**Hand-over note: tool changer drive, after the visit**

A builder of machining centres needs a cam index drive for its automatic tool changer: a closed, oil-filled gearbox that turns steady rotation into the moves of a double gripper arm. It wants 150 a year.

**What it does**
- One turn of the reducer is one change, because the machine's switch cams sit there. The arm swings 30° to grip both tools, draws them, swaps them through 180°, seats them and swings back.
- Tools weigh up to 15 kg each, with 700 mm between grippers. The longest shank needs a 50 mm draw.
- A change takes 2.5 s at most. The reducer turns at up to 30 rpm and slips at 180 N·m.
- At rest the arm holds against 190 N·m and 1,250 N endwise.
- Free play at a gripper is 0.5 mm at most. After 8,000 hours it may be reset, without opening the drive.

**What it fits** (mm across/up from the machine's datum mark, seen from the reducer)
- M12 screws at (-146,30), (146,30), (-124,398), (152,398). The fitter aligns the drive, then pins it with 6 mm pins at (170,100), (170,375).
- Output shaft: 40 mm, level, 130 up, its end at 923 across when drawn back. The machine steadies it just behind the arm.
- Size 063 worm reducer, axis at (-52.9,325): 25 mm hollow shaft with 8 mm key, 80 mm spigot, four M8 on a 95 mm circle. It must come off with the oil left in.
- Room: 480 mm along the shaft, not counting the shaft, and 205 mm deep up to the reducer's face. Mass: 75 kg at most without oil.

**Surroundings:** coolant mist and chips. No oil may get out.

**Cost and maker:** works cost should stay below €4,000. We are a small gearbox shop that buys its castings. We can't grind curved tracks, and two fitters do all the assembly.

# The design

**What the arm asks of the drive**

1. **Loads.** I add about an eighth to the holding loads and design for 215 N·m and 1,400 N. The swap sets the driving load. Two 15 kg tools at 0.35 m have 3.7 kg·m². At 30 rpm a turn takes 2 s, and a swap over 140° of it takes 0.78 s. With a modified sine the peak is 5.53 × 3.14 / 0.78² = 29 rad/s², or about 105 N·m for the tools alone. At the input they take up to 134 N·m, because the arm then turns faster than the cam. With arm and friction I estimate 150 N·m, below the 180 N·m at which the reducer slips. A single tool has half the inertia, but its unbalanced weight adds up to 52 N·m at the arm. Together they take up to 160 N·m at the input, or about 175 N·m with arm and friction, which leaves little below 180.

2. **Sharing out the turn.** Grip takes 35°, draw 55°, swap 140°, return 55° and release 35°. The rest is two pauses of 10° and a dwell of 20°. The stroke is 60 mm for the 50 needed. In the swap the rim track's pressure angle peaks at about 44°; with only 110° for the swap it would reach 51°, and I want to stay below 50°.

**Where the cam goes**

3. **Cam beside the reducer's axis, not on it.** The reducer's axis lies 195 mm above the output shaft. A cam on that axis, working the same roller turret, would be 318 mm across instead of 228. As 60 mm thick steel blanks those weigh 37 and 19 kg, and the extra 18 kg breaks the mass limit. So the cam sits 150 mm above the shaft, and a 1:1 spur pair at 90 mm centres joins it to the input. One input turn stays one change. The gears are module 2.5 with 36 teeth: 180 N·m at 45 mm radius gives 4 kN on an 18 mm face, about 220 MPa at the tooth root, which suits case-hardened 16MnCr5.

4. **One cam with two tracks.** Ribs on the rim turn the arm, and a closed groove in one face moves it endwise. A separate disc for the stroke needs a 15 mm groove, 10 mm of floor and 2 mm of clearance. Behind the cam that takes up to 27 mm of depth, where only 23 mm are left, and it adds a second fit that can upset the timing.

**Turning and sliding the same shaft**

5. **Roller turret with a square bore.** Six followers stand round a turret in two tapered roller bearings. The shaft slides through its 30 mm square bore, and 60 mm of square stays engaged at both ends of the stroke. At 215 N·m the flats see about 15 MPa at their edges. One roller may carry the whole torque: 215 N·m at 45.5 mm is 4.7 kN. At 7.5 mm from the turret's flat that bends its 12 mm stud to about 210 MPa.

6. **Rocker for the stroke.** A slide driven straight from the face groove needs 60 mm of radius change, say from 40 to 100 mm. Its pressure angle would be about 58° (1.76 × 60 / 0.96 rad = 110 mm per radian, at 70 mm). A drum cam in line behind the shaft must be 185 mm across to stay at 50° (2 × 110 / tan 50°). With 10 mm of floor and the 40 mm from the joint face to the reducer, the drive is then 235 mm deep, over the limit, and the drum needs bevel gears. A rocker with its follower at 104 mm and its tip at 256.5 mm needs only 24 mm of radius change, at about 40° on the return and less on the draw. Its tip roller runs in a ring groove on the shaft's collar, so the shaft can turn past it. At 1,400 N the follower carries 3.4 kN, and the rocker sees about 85 MPa beside its stud hole.

**Taking out the play, now and after 8,000 hours**

7. **Preloaded rib.** In every dwell two rollers straddle a rib. The turret is set 0.03 mm nearer to the cam than the tracks are cut for, which removes the play there. What is left is the square's 0.01 mm: 0.005 / 13.2 each way, or 0.27 mm in all at a gripper.

8. **Eccentric bearing tube.** Shims under a bearing block for the turret would mean opening the drive. Instead the turret's bearings sit in a tube whose spigot is 0.5 mm eccentric. Turning it 15° either way moves the turret 0.13 mm to or from the cam. Its slotted flange is reached from outside, and the nose's six screws clamp it.

**Case, seals and the reducer's seat**

9. **Cast aluminium housing on a steel plate.** Walls and floor take about 3 dm³. In iron that adds some 13 kg and takes the drive from 70 to 83 kg. Milling the housing from solid starts with a 56 kg block, which the cost aim rules out, so it is sand-cast. A flat S235 plate, 14.5 mm thick, closes it and carries the input, the rocker's pivot and the rear cam bearing.

10. **Input that stays sealed.** Bearing and shaft seal sit in their own carrier on the plate. The reducer bolts to a separate aluminium adapter that only takes its torque, so both come off without disturbing the seal.

11. **Output seal.** The rod seal is shut in between the bronze bush and a lip of the nose, because the stroke drags on it both ways. A wiper outside keeps chips off.

**Making 150 a year**
- Housing: A356, sand-cast, stress-relieved, machined from its joint face. It is drawn with 2 to 3° of draft and fillets of 2 to 6 mm; the model shows it machined, so the casting gets stock on the pads.
- Plate and adapter: milled, with the plate's bores in one set-up and round inside corners.
- Cam: 31CrMoV9, turned, tracks milled to size, nitrided and polished. Nitriding needs no quench, so distortion is small and the tracks need no grinding.
- Input shaft and camshaft: turned, hobbed, case-hardened, seats ground.
- Turret: 42CrMo4, turned, broached, nitrided, square lapped. Output shaft: 42CrMo4, turned, square milled, induction-hardened, ground.
- Rocker: C45, milled, all three bores in one set-up.
- Pivot pin and collar: 16MnCr5, turned, case-hardened, ground.
- Carriers, tube, rear cap, nose and bush: turned, seats in one chucking. Shims: laser-cut.
- Bought: all bearings, eight followers, seals, nuts, screws, dowels, plugs and sight glass.

**Putting it together**
1. Fit rollers and inner bearing to the turret and lower it into the housing. Add tube, outer bearing and locknut from the front.
2. Slide in the output shaft; fit collar and locknut from the rear. Screw on the nose with seal, bush and wiper, and leave the tube turned away from the cam.
3. Shrink the cam onto its shaft, lower it in by an eye, and fit the front carrier.
4. Fit the rocker on its pivot, with its followers in groove and collar.
5. Build input shaft, bearing and carrier onto the plate. Seal and screw on the plate, tighten the pivot's nut, and fit the rear carrier on a chosen shim.
6. Turn the tube until the dwells have no play, and tighten the nose's screws.
7. Fit adapter, rear cap and oil fittings; fill with 4.5 litres.

**Check against the brief**
The model that follows lacks the new layout of the output that a machine's face in front of the plate would need. It can't be released before the machine's drawing shows on which side of the plate that face lies and whether the metal round the screws clears the drive; the wear tests of the square and of the stroke's groove, collar and rollers may add other changes.
- One turn per change, 30° and 180° swings: met.
- Draw of 50 mm: met, 60 mm.
- Change in 2.5 s, below 180 N·m: 2 s at 30 rpm, which leaves 0.5 s for any stops at the pauses; the torque, up to about 175 N·m with a single tool, is to be tested. If the reducer slips, it must turn more slowly, but not below 24 rpm, where a change without stops takes the whole 2.5 s.
- 190 N·m and 1,250 N at rest: studs, square and rocker are worked out above for more; cam rib and bearings are to be tested.
- Play of 0.5 mm: met at rest, 0.27 mm in turning and about 0.07 mm endwise (0.02 × 256.5 / 104 + 0.02), plus the pivot bearing's clearance.
- Reset without opening: met for wear of the rim tracks and the turret's rollers. Wear of the face groove, the collar and their rollers can't be taken up; if its test comes near 0.5 mm endwise, they need preloaded rollers that can be set from outside. With the tube, the shaft shifts by as much as is taken up, and wear of the turret's square can't be taken up. 8,000 hours before it: to be tested. Play of 0.019 mm in the square uses up the whole 0.5 mm (0.5 × 13.2 / 350) and leaves nothing for the tracks or for the time after the reset; if the test comes near it, a preloaded ball spline must replace the square, which costs more and may need a bigger turret.
- Length 480 mm: met, 427. Depth 205 mm: met, 182.
- Mass 75 kg: met, about 70.
- Machine's screws: with the machine's face in front of the plate, met if the machine's metal round them fits between the plate and the housing's lugs and clears the housing's flange, which at the slots' ends comes within 9 mm of the upper right screw's axis and 10 mm of the lower ones; with the face behind it, met if the machine's metal round the upper left screw fits the adapter's notch. The machine's drawing must show this in either case. Without the notch the adapter would cover the lowest 11 mm of that slot. From the slot's middle the screw could move down only 3 mm, or not at all with its head on that side. The notch is 44 mm wide and 24 mm deep, so with the screw at the slot's lower end 19 mm stay free below its axis. The head needs 9 mm of that; the machine's metal may take all of it. The adapter's milled seat in the plate ends 11 mm below the slot and 13 mm beside it, so that the plate lies flat round the screw and the fitter can align the drive both ways.
- Upper pin, shaft and reducer: met, at (170,375), 130 up with its end at 923, and (-52.9,325). Lower pin: met only if the machine's face lies behind the plate and the pin goes in from there, because the housing's flange covers its hole in front and the barrel round the output shaft stands before it. The machine's drawing must settle this before release; with the face in front, barrel and nose would have to end short of the hole, which takes a new layout of the output.
- Reducer off with the oil in: met.
- No oil out: to be tested at 0.2 bar.
- Coolant mist and chips: the wiper guards the shaft. Each stroke draws in 75 cm³ of air (12.6 cm² × 60 mm); if trials show that mist passes the breather's filter, the breather must be piped to clean air.
- €4,000: not costed; parts and fitters' hours must be priced before release. The sand casting, the plain plate, the unground tracks and the standard bearings serve it.

**Weak spots**
- The long shaft relies on the machine's steady bearing. It also twists about 0.5° under 215 N·m, and the machine fixes its diameter and reach.
- Each pause lasts only 0.06 s at 30 rpm. If the spindle unclamps more slowly, the motor must stop there. Whether 2.5 s then still holds stays open until the buyer gives the clamp's times.
- Where a single roller crosses the middle, up to about 0.02 mm of track play remains; this estimate is to be tested.

design.py (build123d, millimetres) builds the pieces and their assembly, and ends with product, the parts list, where each made piece names the folder of its shop programs. Its other words: bodies: what moves as one, the first standing still; joins: how the copies of a body hold; joints: a tree, each at 0 in the pose drawn; flexible: thin and springy; couples: gears, screws, belts and cables; followers: pushed along until they touch; order: each copy with the way it comes from, and how far; show: about six seconds of the product at work; stands: false if it is held, hung or bolted down; mounted: what a wall, door or bench holds; pushed: stays until it is moved on; part_of: the larger machine; carries: the load of its use; yearly: how many are made in a year; spec: the ratings, loads, sizes and flows of such a product; fills: oil, gas, sand, potting or vacuum in a vessel, not drawn. Part 1 of 2:

FILE: design.py
"""Cam index drive for a tool changer: one turn of the input grips, draws, swaps, seats and releases two tools."""
from math import acos, asin, atan2, cos, degrees, hypot, pi, radians, sin, tan

from build123d import *


def polar(r, angle, at=(0, 0)):
    return (at[0] + r * cos(radians(angle)), at[1] + r * sin(radians(angle)))


def circle_of(d, count, start=0, at=(0, 0)):
    return [polar(d / 2, start + 360 / count * i, at) for i in range(count)]


# Places are (y, z), as seen from behind the plate; levels are x, from the joint of plate and housing.
CAM = CAM_Y, CAM_Z = 25, 280
CAM_X, CENTRES = -68, 150
OUT_Z = CAM_Z - CENTRES
MODULE, TEETH, BACKLASH = 2.5, 36, 0.08  # spur pair 1 : 1, so that the machine's switch cams on the input turn with the cam
INPUT = polar(MODULE * TEETH, 150, CAM)
PIVOT = (-20, 386)
RUN, SLIP, TIGHT, N7 = 0.04, 0.02, 0.02, 0.03  # on the diameter: running play, slip play, interference, and that of a bearing's outer ring

# Timing in degrees of the cam, from the middle of its rest: start, length, lift
GRIP, SWAP, STROKE = 30, 180, 60  # type 30-60, for short shanks: HSK-A63 leaves its spindle after 32, HSK-A100 after 50
SWINGS = [(10, 35, GRIP), (110, 140, SWAP), (315, 35, -GRIP)]
STROKES = [(55, 55, STROKE), (250, 55, -STROKE)]

# Bought parts: bore, outside, width. Screws go in with threadlocker, oil plugs with thread sealant.
CAM_BEARING, TURRET_BEARING, INPUT_BEARING = (25, 47, 15), (55, 90, 23), (30, 62, 23.8)  # 32005, 32011, 3206
NEEDLE, THRUST = (25, 32, 12), (25, 35, 2)  # HK 2512, washer DIN 988
INPUT_SEAL, END_CAP = (30, 50, 7), (0, 55, 6)
ROD_SEAL, WIPER = (40, 50, 6), (40, 50, 5)
SMALL_NUT, TURRET_NUT = (20, 32, 9), (55, 75, 11)  # M20 x 1, M55 x 2
CIRCLIP, PIN_CLIP = (28.6, 36, 1.5), (23.9, 31, 1.2)  # DIN 471
ROLLER_D, ROLLER_W, ROLLER_GAP, STUD_D, STUD_L, SET_SCREW_L = 22, 12, 1.5, 12, 13, 8  # each stud is locked by an M5 set screw
CORD, CORD_DEPTH, CORD_W = 1.5, 1.15, 2.15  # O-rings and their grooves
LEAD_IN = 0.6  # a side, at 30 degrees, where a seal enters a bore
DOWEL_D, PLUG_D, PLUG_PITCH = 8, 20, 1.5
DOWEL_SEAT = DOWEL_D - TIGHT  # in the plate; housing and adapter are reamed H7
M5_DEPTH, M6_DEPTH, M8_DEPTH, M6_SINK_D = 11, 17, 12, 11  # blind threads and counterbore

# Mounting plate
PLATE_W, PLATE_H, PLATE_T, PLATE_R, SEAT_X, SEAT_R = 356, 457, 14.5, 2, 14, 10
SEAT = [(-188, 237), (79, 237), (129, 267), (129, 365), (-10, 415), (-104, 415), (-104, 367), (-144, 367), (-144, 415),
        (-188, 415)]  # shallow seat of adapter and carrier, clear of the upper left slot
SLOT_W, SLOT_L, SLOTS = 14, 40, [(-146, 30), (146, 30), (-124, 398), (152, 398)]  # for the machine's M12 screws
PIN_HOLE_D, PIN_HOLES = 6, [(170, 100), (170, 375)]  # dowelled to the machine
EYES, EYE_DEPTH = (-155, 155), 16  # M8 in the top edge
CASE_SCREWS = [(-145, 180), (145, 180), (-145, 78), (145, 78), (-57, 50), (57, 50), (-82, 397), (120, 409),
               (-116, 345), (166, 335), (-118, CAM_Z), (168, CAM_Z), (CAM_Y, 441)]
CASE_DOWELS, CASE_SEAT_X = [(-117, 312), (167, 232)], 7.5
NUT_RECESS_D, NUT_X, PIVOT_BORE, INPUT_X, LIP_D, DOWEL_DEPTH = 43, 12, 22, 1.5, 55, 10

# Input carrier, from the underside of its flange; bearing and seal stay on the plate when the adapter comes off
INPUT_SPIGOT, INPUT_FLANGE_D, INPUT_FLANGE_T, INPUT_PCD, INPUT_TOP = 68, 86, 5, 77, 20.5
INPUT_FOOT = INPUT_X + 0.1 - SEAT_X
INPUT_SHOULDER, INPUT_SCREWS = INPUT_FOOT + INPUT_BEARING[2], circle_of(INPUT_PCD, 4, 45, INPUT)
INPUT_OUT = [(INPUT_SPIGOT - 1.5, INPUT_FOOT), (INPUT_SPIGOT - SLIP, INPUT_FOOT + 1.5), (INPUT_SPIGOT - SLIP, 0), (INPUT_FLANGE_D, 0), (INPUT_FLANGE_D, INPUT_FLANGE_T - 0.5),
             (INPUT_FLANGE_D - 1, INPUT_FLANGE_T), (INPUT_SPIGOT - 1, INPUT_FLANGE_T), (INPUT_SPIGOT - 1, INPUT_TOP - 1), (INPUT_SPIGOT - 3, INPUT_TOP)]
INPUT_IN = [(INPUT_BEARING[1] + 1, INPUT_FOOT), (INPUT_BEARING[1], INPUT_FOOT + 0.5), (INPUT_BEARING[1], INPUT_SHOULDER), (INPUT_SEAL[1], INPUT_SHOULDER),
            (INPUT_SEAL[1], INPUT_TOP - 1), (INPUT_SEAL[1] + 2 * LEAD_IN, INPUT_TOP)]

# Adapter, the torque arm of a size 063 worm box that rides on the input shaft: spigot 80, four M8 screws on a circle of 95.
# It is screwed to the box and slid on with it. The dowels and the two outer screws hold it; the inner two go in where the box leaves them free.
ADAPTER_T, ADAPTER_Y, ADAPTER_Z, ADAPTER_STEP = 26, (-PLATE_W / 2, 26), (245, 389), (-17, 378)
PIVOT_NOTCH_R, CARRIER_NOTCH_R, SPIGOT_D, SPIGOT_DEPTH = 24, 43, 80, 3.5
SLOT_ROOM = (44, 66, 10)  # width, length and corner radius of the notch about the upper left slot, for the machine's screw
REDUCER_HOLES = circle_of(95, 4, 0, INPUT)
OUTER_SCREWS, INNER_SCREWS, ADAPTER_DOWELS = [(-168, 379), (-168, 256)], [(16, 368), (-49, 256)], [(-168, 357), (-168, 278)]
ADAPTER_SCREWS = OUTER_SCREWS + INNER_SCREWS
M8_HOLE, M8_SINK_D, M8_SINK, REDUCER_SINK = 9, 15, 9, 15
ADAPTER_ROOMS = [(INPUT_FLANGE_D + 1, INPUT_FLANGE_T + 6), (INPUT_SPIGOT, INPUT_TOP + 0.5)]  # diameter and depth, over the input carrier

# Housing; its outlines lie in the joint face, which goes onto the plate with flange sealant
FACE_X, PAD_X, RING_X, WALL, DRAFT = -134, -138, -142, 10, 3
BODY = [(-157, 59), (167, 59), (167, 342), (85, 437), (-35, 437), (-117, 342), (-117, 229), (-157, 187)]
BODY_R, ROOM_R, EDGE_R, BLEND, SLOPE = (12, 12, 30, 45, 45, 30, 12, 12), 20, 6, 3, 20
ROOM = [(-136, 69), (136, 69), (136, 190), (157, 215), (157, 338), (80, 427), (-32, 427), (-107, 342), (-107, 225), (-136, 194)]
FLANGE = [(-162, 54), (-104, 54), (-75, 41), (75, 41), (104, 54), (172, 54), (172, 205), (177, 215), (177, 340), (135, 390), (137, 402),
          (94, 450), (-44, 450), (-104, 381), (-106, 369), (-126, 353), (-126, 229), (-162, 191)]
FLANGE_T, FLANGE_R, BOSS_D, BOSS_L = 22, 3, 22, 42
RING_D, DIMPLE, DIMPLE_D, DIMPLE_DEPTH = 120, polar(90, 30, CAM), 70, 3
STRIP, PANEL, PANEL_DEPTH = ((-143, 90), (153, 160)), ((-112, 108), (120, 146)), 3
LUG_T, LUG_R = 24, 3
TOP_LUG, TOP_HOLE = [(82, 109), (159, 109), (159, 55), (126, 55)], (139, 94)  # about the cam's axis, both sides
FOOT_Y, FOOT, FOOT_HOLE = -4, [(116, 32), (163, 32), (163, 80), (116, 80)], (148, 49)  # about FOOT_Y, both sides
LUG_HOLES = [(CAM_Y + s * TOP_HOLE[0], CAM_Z + TOP_HOLE[1]) for s in (-1, 1)] + [(FOOT_Y + s * FOOT_HOLE[0], FOOT_HOLE[1]) for s in (-1, 1)]
BARREL_D, REAR_Y, FRONT_Y, CAP_THREAD, CAP_PITCH = 124, -165, 174, 90, 2
CARRIER_BORE_L, CAP_BORE_L, TUBE_BORE_L, CASE_DOWEL_DEPTH, PORT_SEAT_D, PORT_SEAT, PORT_L = 30, 45, 55, 14, 32, 5, 14
PORTS = [((CAM_Y, 431, CAM_X), (0, 1, 0)), ((-110, CAM_Z, CAM_X), (-1, 0, 0))]  # filler with its breather, level
DRAIN, DRAIN_D, DRAIN_SEAT_D, DRAIN_L = ((0, 43, -FLANGE_T / 2), (0, -1, 0)), 12, 16, 28  # through the flange to the lowest edge of the floor

# Bearing carrier of the camshaft, from the underside of its flange
CARRIER_D, CARRIER_T, CARRIER_SPIGOT, CARRIER_L, CARRIER_PCD, CARRIER_RING = 82, 8, 60, 14, 70, -6
CUP_Z, CUP_BORE, M5_HOLE, M5_SINK_D, M5_SINK = -1, 40, 5.5, 9.5, 5
SHIM_T, SHIM_BORE = 0.5, 61  # picked from 0.3 to 0.8 and lapped at assembly, to centre the cam and preload its bearings
CARRIER_X, RECESS_X = (RING_X + CARRIER_T, SEAT_X + SHIM_T), RING_X + CARRIER_T + SHIM_T
CONE_X = (CARRIER_X[0] - CUP_Z + CAM_BEARING[2], CARRIER_X[1] + CUP_Z - CAM_BEARING[2])  # back faces of the two cones
CARRIER_OUT = [(CARRIER_SPIGOT - 2, -CARRIER_L), (CARRIER_SPIGOT - SLIP, 2 - CARRIER_L), (CARRIER_SPIGOT - SLIP, 0), (CARRIER_D, 0),
               (CARRIER_D, CARRIER_T - 0.5), (CARRIER_D - 1, CARRIER_T)]
CARRIER_IN = [(CAM_BEARING[1] + 1, -CARRIER_L), (CAM_BEARING[1] - N7, 0.5 - CARRIER_L), (CAM_BEARING[1] - N7, CUP_Z), (CUP_BORE, CUP_Z), (CUP_BORE, CARRIER_T - END_CAP[2]),
              (END_CAP[1], CARRIER_T - END_CAP[2]), (END_CAP[1], CARRIER_T - 1), (END_CAP[1] + 2 * LEAD_IN, CARRIER_T)]

# Cam and camshaft with its gear, from the cam's middle plane
CAM_D, CAM_W, RIM_R, TRACK_R, GROOVE_DEPTH = 228, 60, 41, 54.5, 15
TRACK_W = ROLLER_D + 0.02  # rim tracks, face groove and collar
TAKE_UP = 0.03  # the turret is set this much nearer than the tracks are cut for, which preloads the rib between two rollers
HUB_BORE, KEY_W, KEY_H, KEY_DEPTH, KEYWAY_TO, CAM_KEY = 36, 10, 8, 5, 21.3, (0, 50)  # DIN 6885; the key's middle and length
GEAR_D, GEAR_W, SHOULDER_D, HUB_SEAT = MODULE * (TEETH + 2), 18, 46, HUB_BORE + 0.04  # the cam is shrunk on
CONE_Z = (CONE_X[0] - CAM_X, CONE_X[1] - CAM_X)
GEAR_Z = (CONE_Z[1] - 1 - GEAR_W, CONE_Z[1] - 1)
CAMSHAFT_Z, JOURNAL = (CONE_Z[0] - CAM_BEARING[2], CONE_Z[1] + CAM_BEARING[2]), CAM_BEARING[0] + TIGHT
CAMSHAFT = [(JOURNAL - 2, CAMSHAFT_Z[0]), (JOURNAL, CAMSHAFT_Z[0] + 1), (JOURNAL, CONE_Z[0]), (HUB_BORE - 3, CONE_Z[0]), (HUB_BORE - 3, -CAM_W / 2 - 3), (HUB_SEAT, -CAM_W / 2),
            (HUB_SEAT, CAM_W / 2), (SHOULDER_D, CAM_W / 2), (SHOULDER_D, GEAR_Z[0]), (GEAR_D, GEAR_Z[0]), (GEAR_D, GEAR_Z[1]), (HUB_BORE - 3, GEAR_Z[1]),
            (HUB_BORE - 3, CONE_Z[1]), (JOURNAL, CONE_Z[1]), (JOURNAL, CAMSHAFT_Z[1] - 1), (JOURNAL - 2, CAMSHAFT_Z[1])]

# Input shaft with its gear, from the bearing's shoulder: end 25 with key 8 x 7 to DIN 6885 and centre thread M10
PINION_Z, ABUTMENT_D, INPUT_SEAT_L, INPUT_D, INPUT_L = (-22.5, -3.5), 37, 35, 25, 128
INPUT_SEAT, SEAL_TRACK = INPUT_BEARING[0] + TIGHT / 2, INPUT_SEAL[0] - 0.05  # the bearing passes over the track without touching it
INPUT_KEY_W, INPUT_KEY_H, INPUT_KEY_DEPTH, INPUT_KEY, KEY_ANGLE = 8, 7, 4, (75, 63), 25
CLIP_W, CENTRE_THREAD, CENTRE_DEPTH, CENTRE_SINK = 1.6, 10, 24, 15
INPUT_SHAFT = [(GEAR_D, PINION_Z[0]), (GEAR_D, PINION_Z[1]), (ABUTMENT_D, PINION_Z[1]), (ABUTMENT_D, 0), (INPUT_SEAT, 0), (INPUT_SEAT, INPUT_BEARING[2]),
               (SEAL_TRACK, INPUT_BEARING[2] + CLIP_W), (SEAL_TRACK, INPUT_SEAT_L - 2), (INPUT_SEAL[0] - 2, INPUT_SEAT_L), (INPUT_D, INPUT_SEAT_L),
               (INPUT_D, INPUT_L - 1), (INPUT_D - 2, INPUT_L)]

# Rocker, from its pivot, and the pivot pin, from the face of its flange, which the nut clamps to the plate with 100 N m
ROCKER_X, ROCKER_T, ROCKER_L, FOLLOWER = CAM_X + CAM_W / 2 + 1, 14, 256.5, (-8, -104)
ROCKER_EYES = [((0, 0), 21), (FOLLOWER, 17), ((0, -ROCKER_L), 14)]
ROCKER_SCREWS = [Plane((*p, ROCKER_T / 2), z_dir=way) for p, way in ((FOLLOWER, (-1, 0, 0)), ((0, -ROCKER_L), (0, -1, 0)))]  # from the studs outward
PIN_FLANGE_D, PIN_FLANGE_T, WASHER_X, END_PLAY = 40, 4, ROCKER_X + 3, 0.1
ROCKER_HUB_D, ROCKER_HUB = 40, -PIN_FLANGE_T - END_PLAY - ROCKER_X
CLIP_ROOM_D, CLIP_ROOM = 36, WASHER_X + THRUST[2] + END_PLAY - ROCKER_X
NEEDLE_Z, OIL_HOLE_D, OIL_HOLE_Z = (5.5, 20.5), 3, 19  # the cam's rim brings oil up to the hole between the two bearings
PIN_D, PIN_SEAT, PIN_RING, PIN_RELIEF, PIN_L, SOCKET_AF, SOCKET_DEPTH = NEEDLE[0] - 0.01, PIVOT_BORE - 0.01, 3, 9, 23, 6, 6
PIN_UNDERCUT, PIN_GROOVE = (SMALL_NUT[0] - 1.6, PIN_RELIEF, 2), (PIN_CLIP[0], WASHER_X - 1.3, 1.3)  # diameter, start, width
PIN = [(PIN_D - 1, ROCKER_X), (PIN_D, ROCKER_X + 0.5), (PIN_D, -PIN_FLANGE_T), (PIN_FLANGE_D, -PIN_FLANGE_T), (PIN_FLANGE_D, 0), (PIN_SEAT, 0), (PIN_SEAT, PIN_RELIEF - 1.5),
       (SMALL_NUT[0], PIN_RELIEF), (SMALL_NUT[0], PIN_L - 1), (SMALL_NUT[0] - 2, PIN_L)]

# Output group, along y from the plane of the turret's rollers
ROLLERS, HEAD_R, FLAT_R, HEAD_W, NECK_D, SET_SCREW_R = 6, 39.5, 38, 32, 66, 30
PARK = GRIP / 2  # of the first roller from the line of centres: in every dwell two rollers straddle a rib, at 15 and 45 degrees
SQUARE, SQUARE_PLAY, SQUARE_R, SQUARE_END, TURRET_BORE = 30, 0.01, 1.5, 44, 42  # the square is lapped to its shaft
BEARING_Z = (60, 146)  # back faces of the two cones
TURRET_END, TURRET_SEAT = BEARING_Z[1] + TURRET_NUT[2] + 3, TURRET_BEARING[0] + TIGHT
TURRET_UNDERCUT = (TURRET_NUT[0] - 3, BEARING_Z[1] - 3, 4)
TURRET_OUT = [(2 * HEAD_R - 2, -HEAD_W / 2), (2 * HEAD_R, 1 - HEAD_W / 2), (2 * HEAD_R, HEAD_W / 2 - 1), (2 * HEAD_R - 2, HEAD_W / 2), (NECK_D, HEAD_W / 2),
              (NECK_D, BEARING_Z[0]), (TURRET_SEAT, BEARING_Z[0]), (TURRET_SEAT, BEARING_Z[1] - 2), (TURRET_NUT[0], BEARING_Z[1] - 1),
              (TURRET_NUT[0], TURRET_END - 1.5), (TURRET_NUT[0] - 3, TURRET_END)]

# Bearing tube, and the nose that guides the shaft
TUBE_D, TUBE_PCD, TUBE_T, TUBE_BORE, M6_HOLE = 100, 112, 10, 80, 6.6
ECCENTRIC, TUBE_TURN = 0.5, 15  # turned in its slots, the eccentric spigot moves the turret 0.13 to or from the cam; the nose's screws clamp it
NOTCH_W, NOTCH_DEPTH = 6, 4  # for a hook spanner
TUBE_Z = (BEARING_Z[0] + 5, FRONT_Y - CAM_Y, FRONT_Y - CAM_Y + TUBE_T)  # inner end, the two faces of the flange
TUBE_RING, SPIGOT_BLANK = TUBE_Z[1] - 12, TUBE_D + 4 * ECCENTRIC
TUBE_SPIGOT = [(TUBE_D - 2, TUBE_Z[0]), (TUBE_D - SLIP, TUBE_Z[0] + 2), (TUBE_D - SLIP, TUBE_Z[1]), (SPIGOT_BLANK + 2, TUBE_Z[1])]
TUBE_OUT = [(SPIGOT_BLANK, TUBE_Z[0]), (SPIGOT_BLANK, TUBE_Z[1]), (BARREL_D, TUBE_Z[1]), (BARREL_D, TUBE_Z[2] - 0.5), (BARREL_D - 1, TUBE_Z[2])]
CUP_SEAT, CUP_BACKS = TURRET_BEARING[1] - N7, (BEARING_Z[0] + TURRET_BEARING[2], BEARING_Z[1] - TURRET_BEARING[2])
TUBE_IN = [(CUP_SEAT + 2, TUBE_Z[0]), (CUP_SEAT, TUBE_Z[0] + 1), (CUP_SEAT, CUP_BACKS[0]), (TUBE_BORE, CUP_BACKS[0]), (TUBE_BORE, CUP_BACKS[1]),
           (CUP_SEAT, CUP_BACKS[1]), (CUP_SEAT, TUBE_Z[2] - 1.5), (CUP_SEAT + 1.5, TUBE_Z[2])]
NOSE_SPIGOT, NOSE_T, NOSE_ROOM, NOSE_D, NOSE_L, NOSE_RING = 8, 12, 7, 66, 63, -5  # from the tube's face
NOSE_LIP, NOSE_LIP_D = (55, 57), 41  # the rod seal is shut in between this lip and the bush; the wiper is pressed in outside it
NOSE_OUT = [(CUP_SEAT - 2, -NOSE_SPIGOT), (CUP_SEAT - RUN, 1.5 - NOSE_SPIGOT), (CUP_SEAT - RUN, 0), (BARREL_D, 0), (BARREL_D, NOSE_T - 1),
            (BARREL_D - 2, NOSE_T), (NOSE_D + 28, NOSE_T), (NOSE_D, NOSE_T + 14), (NOSE_D, NOSE_L - 2), (NOSE_D - 4, NOSE_L)]
NOSE_IN = [(TUBE_BORE, -NOSE_SPIGOT), (TUBE_BORE, NOSE_ROOM), (ROD_SEAL[1] + 2, NOSE_ROOM), (ROD_SEAL[1], NOSE_ROOM + 1), (ROD_SEAL[1], NOSE_LIP[0]), (NOSE_LIP_D, NOSE_LIP[0]),
           (NOSE_LIP_D, NOSE_LIP[1]), (WIPER[1], NOSE_LIP[1]), (WIPER[1], NOSE_L - 1), (WIPER[1] + 2 * LEAD_IN, NOSE_L)]

# Output shaft, hard along its length for the machine's steady bearing behind the arm
SHAFT_D, SHAFT_OUT, BUSH_L, BUSH_RIM_D, BUSH_RIM = 40, 676, 41.5, 58, 3
BUSH_D, BUSH_BORE = ROD_SEAL[1] + 0.06, SHAFT_D + 0.025  # honed; the bore closes to 40 as the bush is pressed in, which leaves 0.02 of play
OIL_GROOVE_W, OIL_GROOVE_TO = 3, 21  # along the bush's unloaded top: it feeds the bore, and lets the oil that the shaft drags to the seal run back
BUSH_OUT = [(BUSH_RIM_D, -BUSH_RIM), (BUSH_RIM_D, 0), (BUSH_D, 0), (BUSH_D, BUSH_L - 1.5), (ROD_SEAL[1] - 1, BUSH_L)]
COLLAR_Z, COLLAR_D, COLLAR_W, COLLAR_ROOT, COLLAR_FILLET, COLLAR_BORE = -101, 60, 38, 31, 1.5, 24  # drawn back
COLLAR_OUT = [(COLLAR_D - 2, -COLLAR_W / 2), (COLLAR_D, 1 - COLLAR_W / 2), (COLLAR_D, -TRACK_W / 2), (COLLAR_ROOT, -TRACK_W / 2)]
COLLAR_OUT += [(d, -z) for d, z in COLLAR_OUT[::-1]]
SQUARE_Z = (COLLAR_Z + COLLAR_W / 2, SQUARE_END + 6)
SHAFT_Z, ARM_THREAD, ARM_DEPTH = (COLLAR_Z - COLLAR_W / 2 - SMALL_NUT[2] - 2, TUBE_Z[2] + NOSE_L + SHAFT_OUT), 12, 26
SHAFT = [(SMALL_NUT[0] - 2, SHAFT_Z[0]), (SMALL_NUT[0], SHAFT_Z[0] + 1), (SMALL_NUT[0], SQUARE_Z[0] - COLLAR_W + 3), (COLLAR_BORE - SLIP, SQUARE_Z[0] - COLLAR_W + 5),
         (COLLAR_BORE - SLIP, SQUARE_Z[0]), (SHAFT_D - SLIP, SQUARE_Z[0]), (SHAFT_D - SLIP, SHAFT_Z[1] - 4), (SHAFT_D - 3, SHAFT_Z[1])]  # takes the arm's 40 x 65 locking ring

# Rear cap, from the barrel's face; tightened with a strap wrench
CAP_D, CAP_H, CAP_GROOVE, CAP_L, CAP_BORE, CAP_FLOOR, CAP_RELIEF, CAP_RING_D = 108, 15, (104, 8, 3), 16, 76, 9, (87, 4), 99.5
CAP_OUT = [(CAP_THREAD - 3, -CAP_L), (CAP_THREAD, 1.5 - CAP_L), (CAP_THREAD, 0), (CAP_D, 0), (CAP_D, CAP_H - 1), (CAP_D - 2, CAP_H)]


def lifted(moves, angle):
    """What the moves add up to at that angle of the cam; each follows the modified sine."""
    turns, angle = divmod(angle, 360)
    total = 0
    for start, length, lift in moves:
        t = min(max((angle - start) / length, 0), 1)
        wave = -sin(4 * pi * t) / 4 if t < 1 / 8 else 2 - 9 / 4 * sin(4 * pi * t / 3 + pi / 3) if t < 7 / 8 else 4 - sin(4 * pi * t) / 4
        total += lift * (turns + (pi * t + wave) / (4 + pi))
    return total


def speed(moves, angle):
    return (lifted(moves, angle + 0.01) - lifted(moves, angle - 0.01)) / 0.02


def rocker_angle(stroke):
    return degrees(asin((CAM_Y + COLLAR_Z + stroke - PIVOT[0]) / ROCKER_L))


def pose(angle):
    """Where the joints stand at that angle of the cam."""
    stroke = lifted(STROKES, angle)
    return {"input": angle, "swing": lifted(SWINGS, angle), "rocker": rocker_angle(stroke) - rocker_angle(0), "stroke": stroke}


def groove_point(angle, aside=0):
    """The face groove where the follower stands at that angle of the cam; aside is measured outward."""
    def middle(a):
        follower = Vector(FOLLOWER).rotate(Axis.Z, rocker_angle(lifted(STROKES, a)))
        return (follower + Vector(PIVOT) - Vector(CAM)).rotate(Axis.Z, -a)
    return middle(angle) + (middle(angle + 0.01) - middle(angle - 0.01)).normalized().rotate(Axis.Z, 90) * aside


def roller_angle(angle, roller):
    return PARK + lifted(SWINGS, angle) + 360 / ROLLERS * roller


def track_section(angle, roller):
    """The section of the rim track through that roller, square to its path."""
    swing, centres = radians(roller_angle(angle, roller)), CENTRES + TAKE_UP
    radii = (RIM_R - 7, FLAT_R + ROLLER_GAP + ROLLER_W / 2, TRACK_R)
    leads = [atan2(r * speed(SWINGS, angle), centres - r * cos(swing)) for r in radii]
    across = Vector(sin(leads[1]), -sin(swing) * cos(leads[1]), cos(swing) * cos(leads[1]))
    left, right = ([Vector(0, r * cos(swing) - centres, r * sin(swing)) + across * (side * TRACK_W / 2 / cos(lead - leads[1]))
                    for r, lead in zip(radii, leads)] for side in (-1, 1))
    edges = [Edge.make_spline(left), Edge.make_line(left[-1], right[-1]), Edge.make_spline(right[::-1]), Edge.make_line(right[0], left[0])]
    return Wire(edges).rotate(Axis.Z, -angle)


def track(roller):
    """The rim track of that roller, from where it runs in to where it runs out, in patches of ten degrees."""
    starts = [a for a in range(-205 if roller > -2 else 5, 245, 10) if abs(roller_angle(a + 5, roller)) < 68]
    patches = [Solid.make_loft([track_section(a + 1.25 * i, roller) for i in range(9)]) for a in starts]
    ends = [Face(track_section(a, roller)) for a in (starts[0], starts[-1] + 10)]
    return Solid(Shell([face for patch in patches for face in patch.faces().filter_by(GeomType.BSPLINE)] + ends))


def section(outside, inside=()):
    """Half section of a turned piece from (diameter, z) points; solid if it has no inside."""
    inside = inside or [(0, outside[0][1]), (0, outside[-1][1])]
    return Face(Wire.make_polygon([(d / 2, 0, z) for d, z in [*outside, *inside[::-1]]]))


def band(inner, outer, z, width):
    return section([(outer, z), (outer, z + width)], [(inner, z), (inner, z + width)])


def bore(d, z0, z1, edge=1):
    return [(d + 2 * edge, z0), (d, z0 + edge), (d, z1 - edge), (d + 2 * edge, z1)]


def lead_in(d):
    """The mouth of a bore that opens toward +z."""
    return Solid.revolve(section([(d, -LEAD_IN / tan(radians(30))), (d + 2 * LEAD_IN, 0)]), 360, Axis.Z)


def ring_groove(d, z):
    return band(d - 2 * CORD_DEPTH, d + 1, z, CORD_W)


def face_groove(d):
    return band(d - CORD_W, d + CORD_W, 0, CORD_DEPTH)


def rounded(points, radii):
    """A polygon with round corners."""
    face = Face(Wire.make_polygon(points))
    for point, r in zip(points, radii if isinstance(radii, tuple) else [radii] * len(points)):
        face = face.fillet_2d(r, [face.vertices().sort_by_distance(point)[0]])
    return face if face.normal_at().Z > 0 else -face


def corners(low, high):
    return [low, (high[0], low[1]), high, (low[0], high[1])]


def tooth_gap():
    """The gap that follows the tooth on the x axis: involute flanks of 20 degrees, round roots."""
    pitch, rack = MODULE * TEETH / 2, radians(20)
    base, root, tip = pitch * cos(rack), pitch - 1.25 * MODULE, pitch + 1.25 * MODULE
    involute = lambda r: tan(acos(min(base / r, 1))) - acos(min(base / r, 1))
    half = lambda r: degrees((pi * MODULE / 2 + BACKLASH) / (2 * pitch) - involute(pitch) + involute(r))
    low = root + 0.38 * MODULE
    flank = [polar(r, half(r)) for r in (low + (tip - low) * i / 6 for i in range(7))]
    other = [(x, -y) for x, y in flank]
    edges = [Edge.make_spline(flank), Edge.make_line(flank[-1], other[-1]), Edge.make_spline(other[::-1]), Edge.make_three_point_arc(other[0], (root, 0), flank[0])]
    return Face(Wire(edges)).rotate(Axis.Z, 180 / TEETH)


def tooth_gaps(start, end):
    with BuildPart() as gaps:
        with BuildSketch(Plane.XY.offset(start)):
            with PolarLocations(0, TEETH):
                add(tooth_gap())
        extrude(amount=end - start, dir=(0, 0, 1))
    return gaps.part


def on_barrel(y, way):
    """The plane across the output axis in the housing's own coordinates."""
    return Plane((y, OUT_Z, CAM_X), x_dir=(0, 1, 0), z_dir=(way, 0, 0))


def lug_outlines():
    return [[(y + s * u, z + v) for u, v in lug] for lug, y, z in ((TOP_LUG, *CAM), (FOOT, FOOT_Y, 0)) for s in (-1, 1)]


def housing_outside(stock=0):
    """The outside as cast, with stock on the faces that are machined."""
    with BuildPart() as body:
        extrude(rounded(BODY, BODY_R), -FACE_X, dir=(0, 0, -1), taper=DRAFT)
        fillet(body.edges().group_by(Axis.Z)[0], EDGE_R)
    with BuildPart() as barrel:
        add(body.part)
        with BuildSketch(on_barrel(REAR_Y - stock, 1)):
            Circle(BARREL_D / 2)
        extrude(amount=FRONT_Y - REAR_Y + 2 * stock)
        fillet(barrel.edges(Select.NEW), BLEND)
    with BuildPart() as cast:
        add(body.part)
        extrude(rounded(FLANGE, 8), FLANGE_T, dir=(0, 0, -1), taper=2)
        fillet(cast.faces().filter_by(Plane.XY).sort_by(Axis.Z)[1].outer_wire().edges(), FLANGE_R)
        fillet(cast.faces().filter_by(Plane.XY).sort_by(Axis.Z)[1].inner_wires()[0].edges(), FLANGE_R - 1)
        with BuildPart(mode=Mode.PRIVATE) as boss:
            Cone(BOSS_D / 2 - 1.5, BOSS_D / 2, BOSS_L, align=(Align.CENTER, Align.CENTER, Align.MAX))
            fillet(boss.edges().group_by(Axis.Z)[0], FLANGE_R)
        with Locations(CASE_SCREWS[-3:]):
            add(boss.part)
        if stock:
            extrude(cast.faces().sort_by(Axis.Z)[-1], stock)
        add(barrel.part)
        for lug in lug_outlines():
            extrude(Pos(Z=PAD_X + LUG_T) * rounded(lug, LUG_R), LUG_T + stock, dir=(0, 0, -1), taper=2)
            fillet(cast.edges(Select.NEW), BLEND)
        level = lambda x: cast.faces().filter_by(Plane.XY).filter_by_position(Axis.Z, x - 0.1, x + 0.1).sort_by(SortBy.AREA)[-1]
        extrude(Pos(Z=FACE_X) * rounded(corners(*STRIP), 2 * LUG_R), FACE_X - PAD_X + stock, dir=(0, 0, -1), taper=SLOPE)
        fillet(level(FACE_X).inner_wires()[0].edges(), FLANGE_R - 1)
        extrude(Pos(Z=PAD_X + PANEL_DEPTH) * rounded(corners(*PANEL), LUG_R), PANEL_DEPTH + stock, dir=(0, 0, -1), taper=-SLOPE, mode=Mode.SUBTRACT)
        fillet(level(PAD_X + PANEL_DEPTH).edges(), FLANGE_R - 1)
        with Locations((*DIMPLE, FACE_X + DIMPLE_DEPTH / 2)):
            Cone(DIMPLE_D / 2, DIMPLE_D / 2 - 1, DIMPLE_DEPTH, mode=Mode.SUBTRACT)
        fillet(level(FACE_X + DIMPLE_DEPTH).edges(), FLANGE_R - 1)
        extrude(Pos(*CAM, FACE_X + DIMPLE_DEPTH) * Face(Wire.make_circle(RING_D / 2)), FACE_X + DIMPLE_DEPTH - RING_X + stock, dir=(0, 0, -1), taper=SLOPE)
        fillet(cast.edges(Select.NEW), BLEND)
    return cast.part


def housing_room():
    """The oil room as cored, with the bosses of the front bearing and of the ports standing in it."""
    with BuildPart() as room:
        extrude(rounded(ROOM, ROOM_R), -FACE_X - WALL, dir=(0, 0, -1), taper=DRAFT)
        fillet(room.edges().group_by(Axis.Z)[0], FLANGE_R)
        with Locations((*CAM, (FACE_X + WALL + CONE_X[0]) / 2)):
            Cone(CARRIER_D / 2 + 8, CARRIER_D / 2 + 2, CONE_X[0] - FACE_X - WALL, mode=Mode.SUBTRACT)
        with Locations([Plane(at, z_dir=way) for at, way in PORTS]):
            Cone(PORT_SEAT_D / 2, PORT_SEAT_D / 2 + 8, PORT_L, align=(Align.CENTER, Align.CENTER, Align.MAX), mode=Mode.SUBTRACT)
        fillet(room.edges(Select.NEW), BLEND)
    return room.part


def make_housing():
    with BuildPart() as housing:
        add(housing_outside())
        add(housing_room(), mode=Mode.SUBTRACT)
        with Locations(Plane((*CAM, RING_X), z_dir=(0, 0, -1))):
            CounterBoreHole(CARRIER_SPIGOT / 2, CARRIER_D / 2 + 0.5, RECESS_X - RING_X, CARRIER_BORE_L)
        with Locations(Plane((*CAM, RECESS_X), z_dir=(0, 0, -1))):
            add(lead_in(CARRIER_SPIGOT), mode=Mode.SUBTRACT)
            with Locations(circle_of(CARRIER_PCD, 6)):
                Hole(2.5, M5_DEPTH)
        with Locations([(*p, PAD_X) for p in LUG_HOLES]):  # M12
            Hole(6, LUG_T + 1)
        with Locations(CASE_SCREWS):
            Hole(3, M6_DEPTH)
        with Locations(CASE_DOWELS):
            Hole(DOWEL_D / 2, CASE_DOWEL_DEPTH)
        with Locations(on_barrel(REAR_Y, -1)):
            Hole(CAP_THREAD / 2, CAP_BORE_L)
            add(Solid.revolve(face_groove(CAP_RING_D), 360, Axis.Z).moved(Pos(Z=-CORD_DEPTH)), mode=Mode.SUBTRACT)
        with Locations(on_barrel(FRONT_Y, 1)):
            with Locations((0, ECCENTRIC)):
                Hole(TUBE_D / 2, TUBE_BORE_L)
                add(lead_in(TUBE_D), mode=Mode.SUBTRACT)
            with Locations(circle_of(TUBE_PCD, 6)):
                Hole(3, M6_DEPTH)
        for at, way in PORTS:
            with Locations(Plane(at, z_dir=way)):
                Hole(PLUG_D / 2, PORT_L + 1)
                Cylinder(PORT_SEAT_D / 2, PORT_SEAT, align=(Align.CENTER, Align.CENTER, Align.MIN), mode=Mode.SUBTRACT)
        with Locations(Plane(DRAIN[0], z_dir=DRAIN[1])):
            CounterBoreHole((DRAIN_D - PLUG_PITCH) / 2, DRAIN_D / 2, PORT_L, DRAIN_L)
            Cylinder(DRAIN_SEAT_D / 2, PORT_SEAT, align=(Align.CENTER, Align.CENTER, Align.MIN), mode=Mode.SUBTRACT)
    return housing.part


def make_mounting_plate():
    with BuildPart() as plate:
        with BuildSketch():
            with Locations((0, PLATE_H / 2)):
                RectangleRounded(PLATE_W, PLATE_H, PLATE_R)
            with Locations(SLOTS):
                SlotOverall(SLOT_L, SLOT_W, rotation=90, mode=Mode.SUBTRACT)
        extrude(amount=PLATE_T)
        extrude(Pos(Z=SEAT_X) * rounded(SEAT, SEAT_R), PLATE_T, mode=Mode.SUBTRACT)
        with Locations(Pos(Z=PLATE_T)):
            with Locations(CAM):
                Hole(CARRIER_SPIGOT / 2)
            with Locations(INPUT):
                CounterBoreHole(LIP_D / 2, INPUT_SPIGOT / 2, PLATE_T - INPUT_X)
            with Locations(PIVOT):
                CounterBoreHole(PIVOT_BORE / 2, NUT_RECESS_D / 2, PLATE_T - NUT_X)
            with Locations(CASE_SCREWS):
                CounterBoreHole(M6_HOLE / 2, M6_SINK_D / 2, PLATE_T - CASE_SEAT_X)
            with Locations(CASE_DOWELS):
                Hole(DOWEL_SEAT / 2)
            with Locations(ADAPTER_DOWELS):
                Hole(DOWEL_SEAT / 2, DOWEL_DEPTH)
            with Locations(PIN_HOLES):
                Hole(PIN_HOLE_D / 2)
            with Locations(OUTER_SCREWS):
                Hole(4)
        with Locations(Pos(Z=SEAT_X)):  # blind threads, because oil lies behind
            with Locations(circle_of(CARRIER_PCD, 6, 30, CAM) + INPUT_SCREWS):
                Hole(2.5, M5_DEPTH)
            with Locations(INNER_SCREWS):
                Hole(4, M8_DEPTH)
        add([Pos(*CAM, SEAT_X) * lead_in(CARRIER_SPIGOT), Pos(*INPUT, SEAT_X) * lead_in(INPUT_SPIGOT), Pos(PIVOT) * Rot(X=180) * lead_in(PIVOT_BORE)], mode=Mode.SUBTRACT)
        with Locations([Plane((y, PLATE_H, PLATE_T / 2), z_dir=(0, 1, 0)) for y in EYES]):
            Hole(4, EYE_DEPTH)
    return plate.part


def adapter_outline():
    (left, right), (low, high), (step_y, step_z) = ADAPTER_Y, ADAPTER_Z, ADAPTER_STEP
    with BuildSketch() as outline:
        Polygon((left, low), (step_y, low), (step_y, CAM_Z), (right, CAM_Z), (right, step_z), (PIVOT[0], step_z), (PIVOT[0], high), (left, high), align=None)
        with Locations(PIVOT):
            Circle(PIVOT_NOTCH_R, mode=Mode.SUBTRACT)
        with Locations((step_y + CARRIER_NOTCH_R, CAM_Z)):
            Circle(CARRIER_NOTCH_R, mode=Mode.SUBTRACT)
        with Locations(SLOTS[2]):
            RectangleRounded(*SLOT_ROOM, mode=Mode.SUBTRACT)
    return outline.sketch


def make_adapter():
    with BuildPart() as adapter:
        extrude(adapter_outline(), ADAPTER_T)
        with Locations(Pos(Z=ADAPTER_T)):
            with Locations(INPUT):
                CounterBoreHole(INPUT_SEAL[1] / 2, SPIGOT_D / 2, SPIGOT_DEPTH)
            with Locations(ADAPTER_SCREWS):
                CounterBoreHole(M8_HOLE / 2, M8_SINK_D / 2, M8_SINK)
            with Locations(ADAPTER_DOWELS):
                Hole(DOWEL_D / 2)
        with Locations([Plane(p, z_dir=(0, 0, -1)) for p in REDUCER_HOLES]):  # the heads lie underneath
            CounterBoreHole(M8_HOLE / 2, M8_SINK_D / 2, REDUCER_SINK)
        with Locations(INPUT):
            for d, depth in ADAPTER_ROOMS:
                Hole(d / 2, depth)
    return adapter.part


def make_input_carrier():
    with BuildPart() as carrier:
        revolve(section(INPUT_OUT, INPUT_IN))
        revolve(ring_groove(INPUT_SPIGOT, CARRIER_RING), mode=Mode.SUBTRACT)
        with Locations(circle_of(INPUT_PCD, 4, 45)):
            Hole(M5_HOLE / 2)
    return carrier.part


def make_bearing_carrier():
    with BuildPart() as carrier:
        revolve(section(CARRIER_OUT, CARRIER_IN))
        revolve(ring_groove(CARRIER_SPIGOT, CARRIER_RING), mode=Mode.SUBTRACT)
        with Locations([(*p, CARRIER_T) for p in circle_of(CARRIER_PCD, 6)]):
            CounterBoreHole(M5_HOLE / 2, M5_SINK_D / 2, M5_SINK)
    return carrier.part


def make_shim():
    with BuildPart() as shim:
        with BuildSketch():
            Circle(CARRIER_D / 2)
            Circle(SHIM_BORE / 2, mode=Mode.SUBTRACT)
            with Locations(circle_of(CARRIER_PCD, 6)):
                Circle(M5_HOLE / 2, mode=Mode.SUBTRACT)
        extrude(amount=SHIM_T)
    return shim.part


def key_outline(d, depth, width, middle, length):
    """The floor of a keyseat on the +x side of a shaft."""
    with BuildSketch(Plane((d / 2 - depth, 0, middle), x_dir=(0, 0, 1), z_dir=(1, 0, 0))) as floor:
        SlotOverall(length, width)
    return floor.sketch


def make_input_shaft():
    with BuildPart() as shaft:
        revolve(section(INPUT_SHAFT))
        revolve(band(CIRCLIP[0], ABUTMENT_D, INPUT_BEARING[2], CLIP_W), mode=Mode.SUBTRACT)
        add(tooth_gaps(*PINION_Z), mode=Mode.SUBTRACT)
        extrude(key_outline(INPUT_D, INPUT_KEY_DEPTH, INPUT_KEY_W - TIGHT, *INPUT_KEY), INPUT_KEY_H, mode=Mode.SUBTRACT)
        with Locations((0, 0, INPUT_L)):
            CounterSinkHole(CENTRE_THREAD / 2, CENTRE_SINK / 2, CENTRE_DEPTH, 60)
    return shaft.part


def make_camshaft():
    with BuildPart() as shaft:
        revolve(section(CAMSHAFT))
        add(tooth_gaps(*GEAR_Z), mode=Mode.SUBTRACT)
        extrude(key_outline(HUB_BORE, KEY_DEPTH, KEY_W, *CAM_KEY), KEY_H, mode=Mode.SUBTRACT)
        with Locations((0, 0, CAMSHAFT_Z[1])):  # M10, for the eye that it is lowered by
            CounterSinkHole(CENTRE_THREAD / 2, CENTRE_SINK / 2, CENTRE_DEPTH, 60)
    return shaft.part


def make_cam():  # the tracks are milled to size, nitrided and polished, not case-hardened and ground
    with BuildPart() as cam:
        with BuildSketch(Plane.XZ):
            add(Plane.XZ.to_local_coords(section([(CAM_D, -CAM_W / 2), (CAM_D, CAM_W / 2)], bore(HUB_BORE, -CAM_W / 2, CAM_W / 2))))
            with Locations((CENTRES, 0)):
                Circle(RIM_R, mode=Mode.SUBTRACT)
        revolve()
        Box(KEYWAY_TO, KEY_W, CAM_W, align=(Align.MIN, Align.CENTER, Align.CENTER), mode=Mode.SUBTRACT)
        with BuildSketch(Plane.XY.offset(CAM_W / 2)):
            for side, mode in ((1, Mode.ADD), (-1, Mode.SUBTRACT)):
                with BuildLine():
                    Spline([groove_point(a, side * TRACK_W / 2) for a in range(358, -1, -2)], periodic=True)
                make_face(mode=mode)
        extrude(amount=GROOVE_DEPTH, dir=(0, 0, -1), mode=Mode.SUBTRACT)
        add([track(roller) for roller in (0, -1, -2)], mode=Mode.SUBTRACT)  # opposite rollers share a track
    return cam.part


def rocker_flanks():
    """The straight flanks from eye to eye, counter-clockwise."""
    flanks = []
    for (a, ra), (b, rb) in zip(ROCKER_EYES, ROCKER_EYES[1:] + ROCKER_EYES[:1]):
        angle = degrees(atan2(b[1] - a[1], b[0] - a[0]) - acos((ra - rb) / hypot(b[0] - a[0], b[1] - a[1])))
        flanks.append((polar(ra, angle, a), polar(rb, angle, b)))
    return flanks


def make_rocker():
    with BuildPart() as rocker:
        with BuildSketch():
            with BuildLine():
                flanks = [Line(*ends) for ends in rocker_flanks()]
                for flank, following in zip(flanks, flanks[1:] + flanks[:1]):
                    TangentArc(flank @ 1, following @ 0, tangent=flank % 1)
            make_face()
        extrude(amount=ROCKER_T)
        Cylinder(ROCKER_HUB_D / 2, ROCKER_HUB, align=(Align.CENTER, Align.CENTER, Align.MIN))
        with Locations(Plane((0, 0, 0), z_dir=(0, 0, -1))):
            CounterBoreHole((NEEDLE[1] - N7) / 2, CLIP_ROOM_D / 2, CLIP_ROOM)
        with Locations(Plane((0, ROCKER_HUB_D / 2, OIL_HOLE_Z), z_dir=(0, 1, 0))):
            Hole(OIL_HOLE_D / 2, ROCKER_HUB_D / 4)
        with Locations(FOLLOWER, (0, -ROCKER_L)):
            Hole(STUD_D / 2)
        with Locations(ROCKER_SCREWS):
            Cylinder(2.5, ROCKER_HUB_D / 2, align=(Align.CENTER, Align.CENTER, Align.MIN), mode=Mode.SUBTRACT)
    return rocker.part


def make_pivot_pin():
    with BuildPart() as pin:
        revolve(section(PIN))
        revolve(ring_groove(PIVOT_BORE, PIN_RING), mode=Mode.SUBTRACT)
        for d, z, width in (PIN_UNDERCUT, PIN_GROOVE):
            revolve(band(d, PIN_FLANGE_D, z, width), mode=Mode.SUBTRACT)
        with Locations((0, 0, PIN_L)):
            Hole(SOCKET_AF / 2, SOCKET_DEPTH + 2)
        with BuildSketch(Plane.XY.offset(PIN_L)):
            RegularPolygon(SOCKET_AF / 2, 6, major_radius=False)
        extrude(amount=-SOCKET_DEPTH, mode=Mode.SUBTRACT)
    return pin.part


STUDS = [Rot(Z=360 / ROLLERS * i) * Plane.YZ.offset(FLAT_R).location for i in range(ROLLERS)]
SET_SCREWS = circle_of(2 * SET_SCREW_R, ROLLERS)


def make_turret():
    with BuildPart() as turret:
        revolve(section(TURRET_OUT, [(0, -HEAD_W / 2), (0, SQUARE_END), (TURRET_BORE, SQUARE_END), (TURRET_BORE, TURRET_END)]))
        revolve(band(TURRET_UNDERCUT[0], NECK_D, *TURRET_UNDERCUT[1:]), mode=Mode.SUBTRACT)
        with BuildSketch():
            RectangleRounded(SQUARE, SQUARE, SQUARE_R)
        extrude(amount=SQUARE_END, both=True, mode=Mode.SUBTRACT)
        with Locations(STUDS):
            Box(HEAD_R, HEAD_W, HEAD_R, align=(Align.CENTER, Align.CENTER, Align.MIN), mode=Mode.SUBTRACT)
            Hole(STUD_D / 2, STUD_L + 1)
        with Locations([(*p, -HEAD_W / 2) for p in SET_SCREWS]):
            Hole(2.5, HEAD_W / 2)
    return turret.part


def tube_slot():
    with BuildSketch() as slot:
        SlotArc(Edge.make_circle(TUBE_PCD / 2, start_angle=-TUBE_TURN, end_angle=TUBE_TURN), M6_HOLE)
    return slot.sketch


def make_bearing_tube():
    with BuildPart() as tube:
        revolve(section(TUBE_OUT, TUBE_IN))
        with Locations((0, ECCENTRIC)):
            for waste in (section([(BARREL_D, z) for z in TUBE_Z[:2]], TUBE_SPIGOT[:-1]), ring_groove(TUBE_D, TUBE_RING)):
                add(Solid.revolve(waste, 360, Axis.Z), mode=Mode.SUBTRACT)
        with BuildSketch(Plane.XY.offset(TUBE_Z[1])):
            with PolarLocations(0, 6):
                add(tube_slot())
            with PolarLocations(BARREL_D / 2, 6, 30):
                SlotOverall(2 * NOTCH_DEPTH, NOTCH_W)
        extrude(amount=TUBE_T, dir=(0, 0, 1), mode=Mode.SUBTRACT)
    return tube.part


def make_nose():
    with BuildPart() as nose:
        revolve(section(NOSE_OUT, NOSE_IN))
        revolve(ring_groove(TURRET_BEARING[1], NOSE_RING), mode=Mode.SUBTRACT)
        with Locations(circle_of(TUBE_PCD, 6)):
            Hole(M6_HOLE / 2)
    return nose.part


def make_bush():
    with BuildPart() as bush:
        revolve(section(BUSH_OUT, bore(BUSH_BORE, -BUSH_RIM, BUSH_L)))
        Box(OIL_GROOVE_TO, OIL_GROOVE_W, 2 * BUSH_L, align=(Align.MIN, Align.CENTER, Align.CENTER), mode=Mode.SUBTRACT)
    return bush.part


def make_output_shaft():
    with BuildPart() as shaft:
        revolve(section(SHAFT))
        with BuildSketch(Plane.XY.offset(SQUARE_Z[0])):
            Circle(SHAFT_D)
            Rectangle(SQUARE - SQUARE_PLAY, SQUARE - SQUARE_PLAY, mode=Mode.SUBTRACT)
        extrude(amount=SQUARE_Z[1] - SQUARE_Z[0], mode=Mode.SUBTRACT)
        with Locations((0, 0, SHAFT_Z[1])):  # M12, for the arm's end washer
            Hole(ARM_THREAD / 2, ARM_DEPTH)
    return shaft.part


def make_collar():
    with BuildPart() as collar:
        revolve(section(COLLAR_OUT, bore(COLLAR_BORE, -COLLAR_W / 2, COLLAR_W / 2, 0.5)))
        fillet(collar.edges().filter_by(GeomType.CIRCLE).filter_by(lambda e: abs(2 * e.radius - COLLAR_ROOT) < 0.01), COLLAR_FILLET)
    return collar.part


def make_rear_cap():
    with BuildPart() as cap:
        revolve(section(CAP_OUT, [(CAP_BORE, -CAP_L), (CAP_BORE, CAP_FLOOR), (0, CAP_FLOOR), (0, CAP_H)]))
        revolve(band(CAP_GROOVE[0], BARREL_D, *CAP_GROOVE[1:]), mode=Mode.SUBTRACT)
        revolve(band(CAP_RELIEF[0], CAP_THREAD, -CAP_RELIEF[1], CAP_RELIEF[1]), mode=Mode.SUBTRACT)
    return cap.part


# Bought parts


def make_ring(inner, outer, width):  # shaft seal, wiper, end caps and needle bearings are one plain ring at their fitted size
    with BuildPart() as ring:
        revolve(band(inner, outer, 0, width))
    return ring.part


def make_u_cup(inner, outer, width):
    """With its back on z = 0, and its lips spread as they are before fitting."""
    lip = lambda d, side: [(d, 0), (d, width / 2), (d + 1.2 * side, width - 0.5), (d - 1.5 * side, width)]
    with BuildPart() as seal:
        revolve(section(lip(outer, 1) + [((inner + outer) / 2, width / 2)], lip(inner, -1)))
    return seal.part


def make_bearing(inner, outer, width, tapered=True):  # without rollers and cage
    """Inner and outer ring; a tapered bearing's cone has its back on z = 0."""
    middle = (inner + outer) / 2
    start, back, front = (width / 4, middle + 1, middle - 3) if tapered else (0, middle, middle)
    race = lambda z: back + (front - back) * z / width
    with BuildPart() as cone:
        revolve(section([(back, 0), (front, width)], bore(inner, 0, width, 0.6)))
    with BuildPart() as cup:
        revolve(section([(outer - 1.2, start), (outer, start + 0.6), (outer, width - 0.6), (outer - 1.2, width)], [(race(start) + 0.05, start), (front + 0.05, width)]))
    return cone.part, cup.part


def make_circlip(inner, outer, width):
    with BuildPart() as clip:
        revolve(band(inner, outer, 0, width))
        Box(outer, 3, 2 * width, align=(Align.MIN, Align.CENTER, Align.CENTER), mode=Mode.SUBTRACT)
    return clip.part


def make_follower():  # one piece; the roller turns on needles on its stud
    with BuildPart() as follower:
        top = ROLLER_GAP + ROLLER_W
        revolve(section([(STUD_D - 1, -STUD_L), (STUD_D + TIGHT, 1 - STUD_L), (STUD_D + TIGHT, 0), (ROLLER_D - 5, 0), (ROLLER_D - 5, ROLLER_GAP), (ROLLER_D - 1, ROLLER_GAP),
                         (ROLLER_D, ROLLER_GAP + 0.5), (ROLLER_D, top - 0.5), (ROLLER_D - 1, top), (ROLLER_D - 7, top), (ROLLER_D - 7, top + 0.5)]))
    return follower.part


def make_locknut(thread, outer, height):
    with BuildPart() as nut:
        revolve(section([(outer, 0), (outer, height - 3), (outer - 6, height - 3), (outer - 6, height - 1), (outer - 8, height)], [(thread, 0), (thread, height)]))
        with PolarLocations(outer / 2, 4, 40):
            Box(4, outer / 8, 2 * height, mode=Mode.SUBTRACT)
    return nut.part


def make_key(d, depth, width, height, middle, length):
    with BuildPart() as key:
        extrude(key_outline(d, depth, width, middle, length), height)
    return key.part


def make_socket_screw(d, length, head_d, head_h, socket):
    with BuildPart() as screw:
        head = [(d, 0), (head_d, 0), (head_d, head_h - 0.5), (head_d - 1, head_h)] if head_h else [(d, 0)]
        revolve(section([(d - 1.2, -length), (d, 0.6 - length), *head]))
        with BuildSketch(Plane.XY.offset(head_h)):
            RegularPolygon(socket / 2, 6, major_radius=False)
        extrude(amount=-0.7 * socket, mode=Mode.SUBTRACT)
    return screw.part


def make_dowel(length):
    with BuildPart() as dowel:
        revolve(section([(DOWEL_D - 1.2, -length), (DOWEL_D + 0.01, 1.5 - length), (DOWEL_D + 0.01, 0)]))
        CounterSinkHole(2.5, 3.2, 10)
    return dowel.part


def make_breather():  # without its filter
    with BuildPart() as breather:
        add(make_socket_screw(PLUG_D, 10, 0, 0, 10))
        Hole(1.5)
    return breather.part

def make_sight_glass():
    with BuildPart() as glass:
        revolve(section([(PLUG_D, -9), (PLUG_D, 0), (30, 0), (30, 2)]))
        with BuildSketch(Plane.XY.offset(2)):
            RegularPolygon(12, 6, major_radius=False)
            Circle(8, mode=Mode.SUBTRACT)
        extrude(amount=5)
    return glass.part


def make_o_ring(middle):
    with BuildPart() as ring:
        Torus(middle / 2, CORD / 2)
    return ring.part


def at(place, x, way=1, turn=0):
    """On the axis through that place, at level x, facing backward (1) or forward (-1)."""
    return Plane((x, *place), x_dir=(0, 1, 0), z_dir=(way, 0, 0)).location * Rot(Z=turn)


def out(z, way=1):
    """On the output axis, z from the turret's rollers, facing the arm (1) or the rear cap (-1)."""
    return Plane((CAM_X, CAM_Y + z, OUT_Z), x_dir=(0, 0, 1), z_dir=(0, way, 0)).location


ON_PLATE, ON_CAM, ON_INPUT = at((0, 0), 0), at(CAM, CAM_X), at(INPUT, INPUT_X, turn=KEY_ANGLE)
ON_ROCKER, ON_TURRET = at(PIVOT, ROCKER_X, turn=rocker_angle(0)), out(0) * Rot(Z=PARK)
CARRIERS = [at(CAM, CARRIER_X[0], -1), at(CAM, CARRIER_X[1], turn=30)]

if __name__ == "__main__":
    cam_cone, cam_cup = make_bearing(*CAM_BEARING)
    turret_cone, turret_cup = make_bearing(*TURRET_BEARING)
    input_inner, input_outer = make_bearing(*INPUT_BEARING, tapered=False)
    carrier, follower, locknut, carrier_screw = make_bearing_carrier(), make_follower(), make_locknut(*SMALL_NUT), make_socket_screw(5, 12, 8.5, 5, 4)
    cam_bearings = [at(CAM, CONE_X[0], -1), at(CAM, CONE_X[1])]
    turret_bearings = [out(BEARING_Z[0]), out(BEARING_Z[1], -1)]
    filler, level, drain = (ON_PLATE * Plane(p, z_dir=way).location for p, way in [*PORTS, DRAIN])
    set_screw = make_socket_screw(5, SET_SCREW_L, 0, 0, 2.5)
    on_stud = Pos(Z=STUD_D / 2 + SET_SCREW_L)
    assembly = Compound(children=[
        ON_PLATE * make_housing(),  # Housing-1
        ON_PLATE * make_mounting_plate(),  # Mounting plate-1
        at((0, 0), SEAT_X) * make_adapter(),  # Adapter-1
        *[place * carrier for place in CARRIERS],  # Bearing carrier
        *[place * Pos(Z=-SHIM_T) * make_shim() for place in CARRIERS],  # Shim
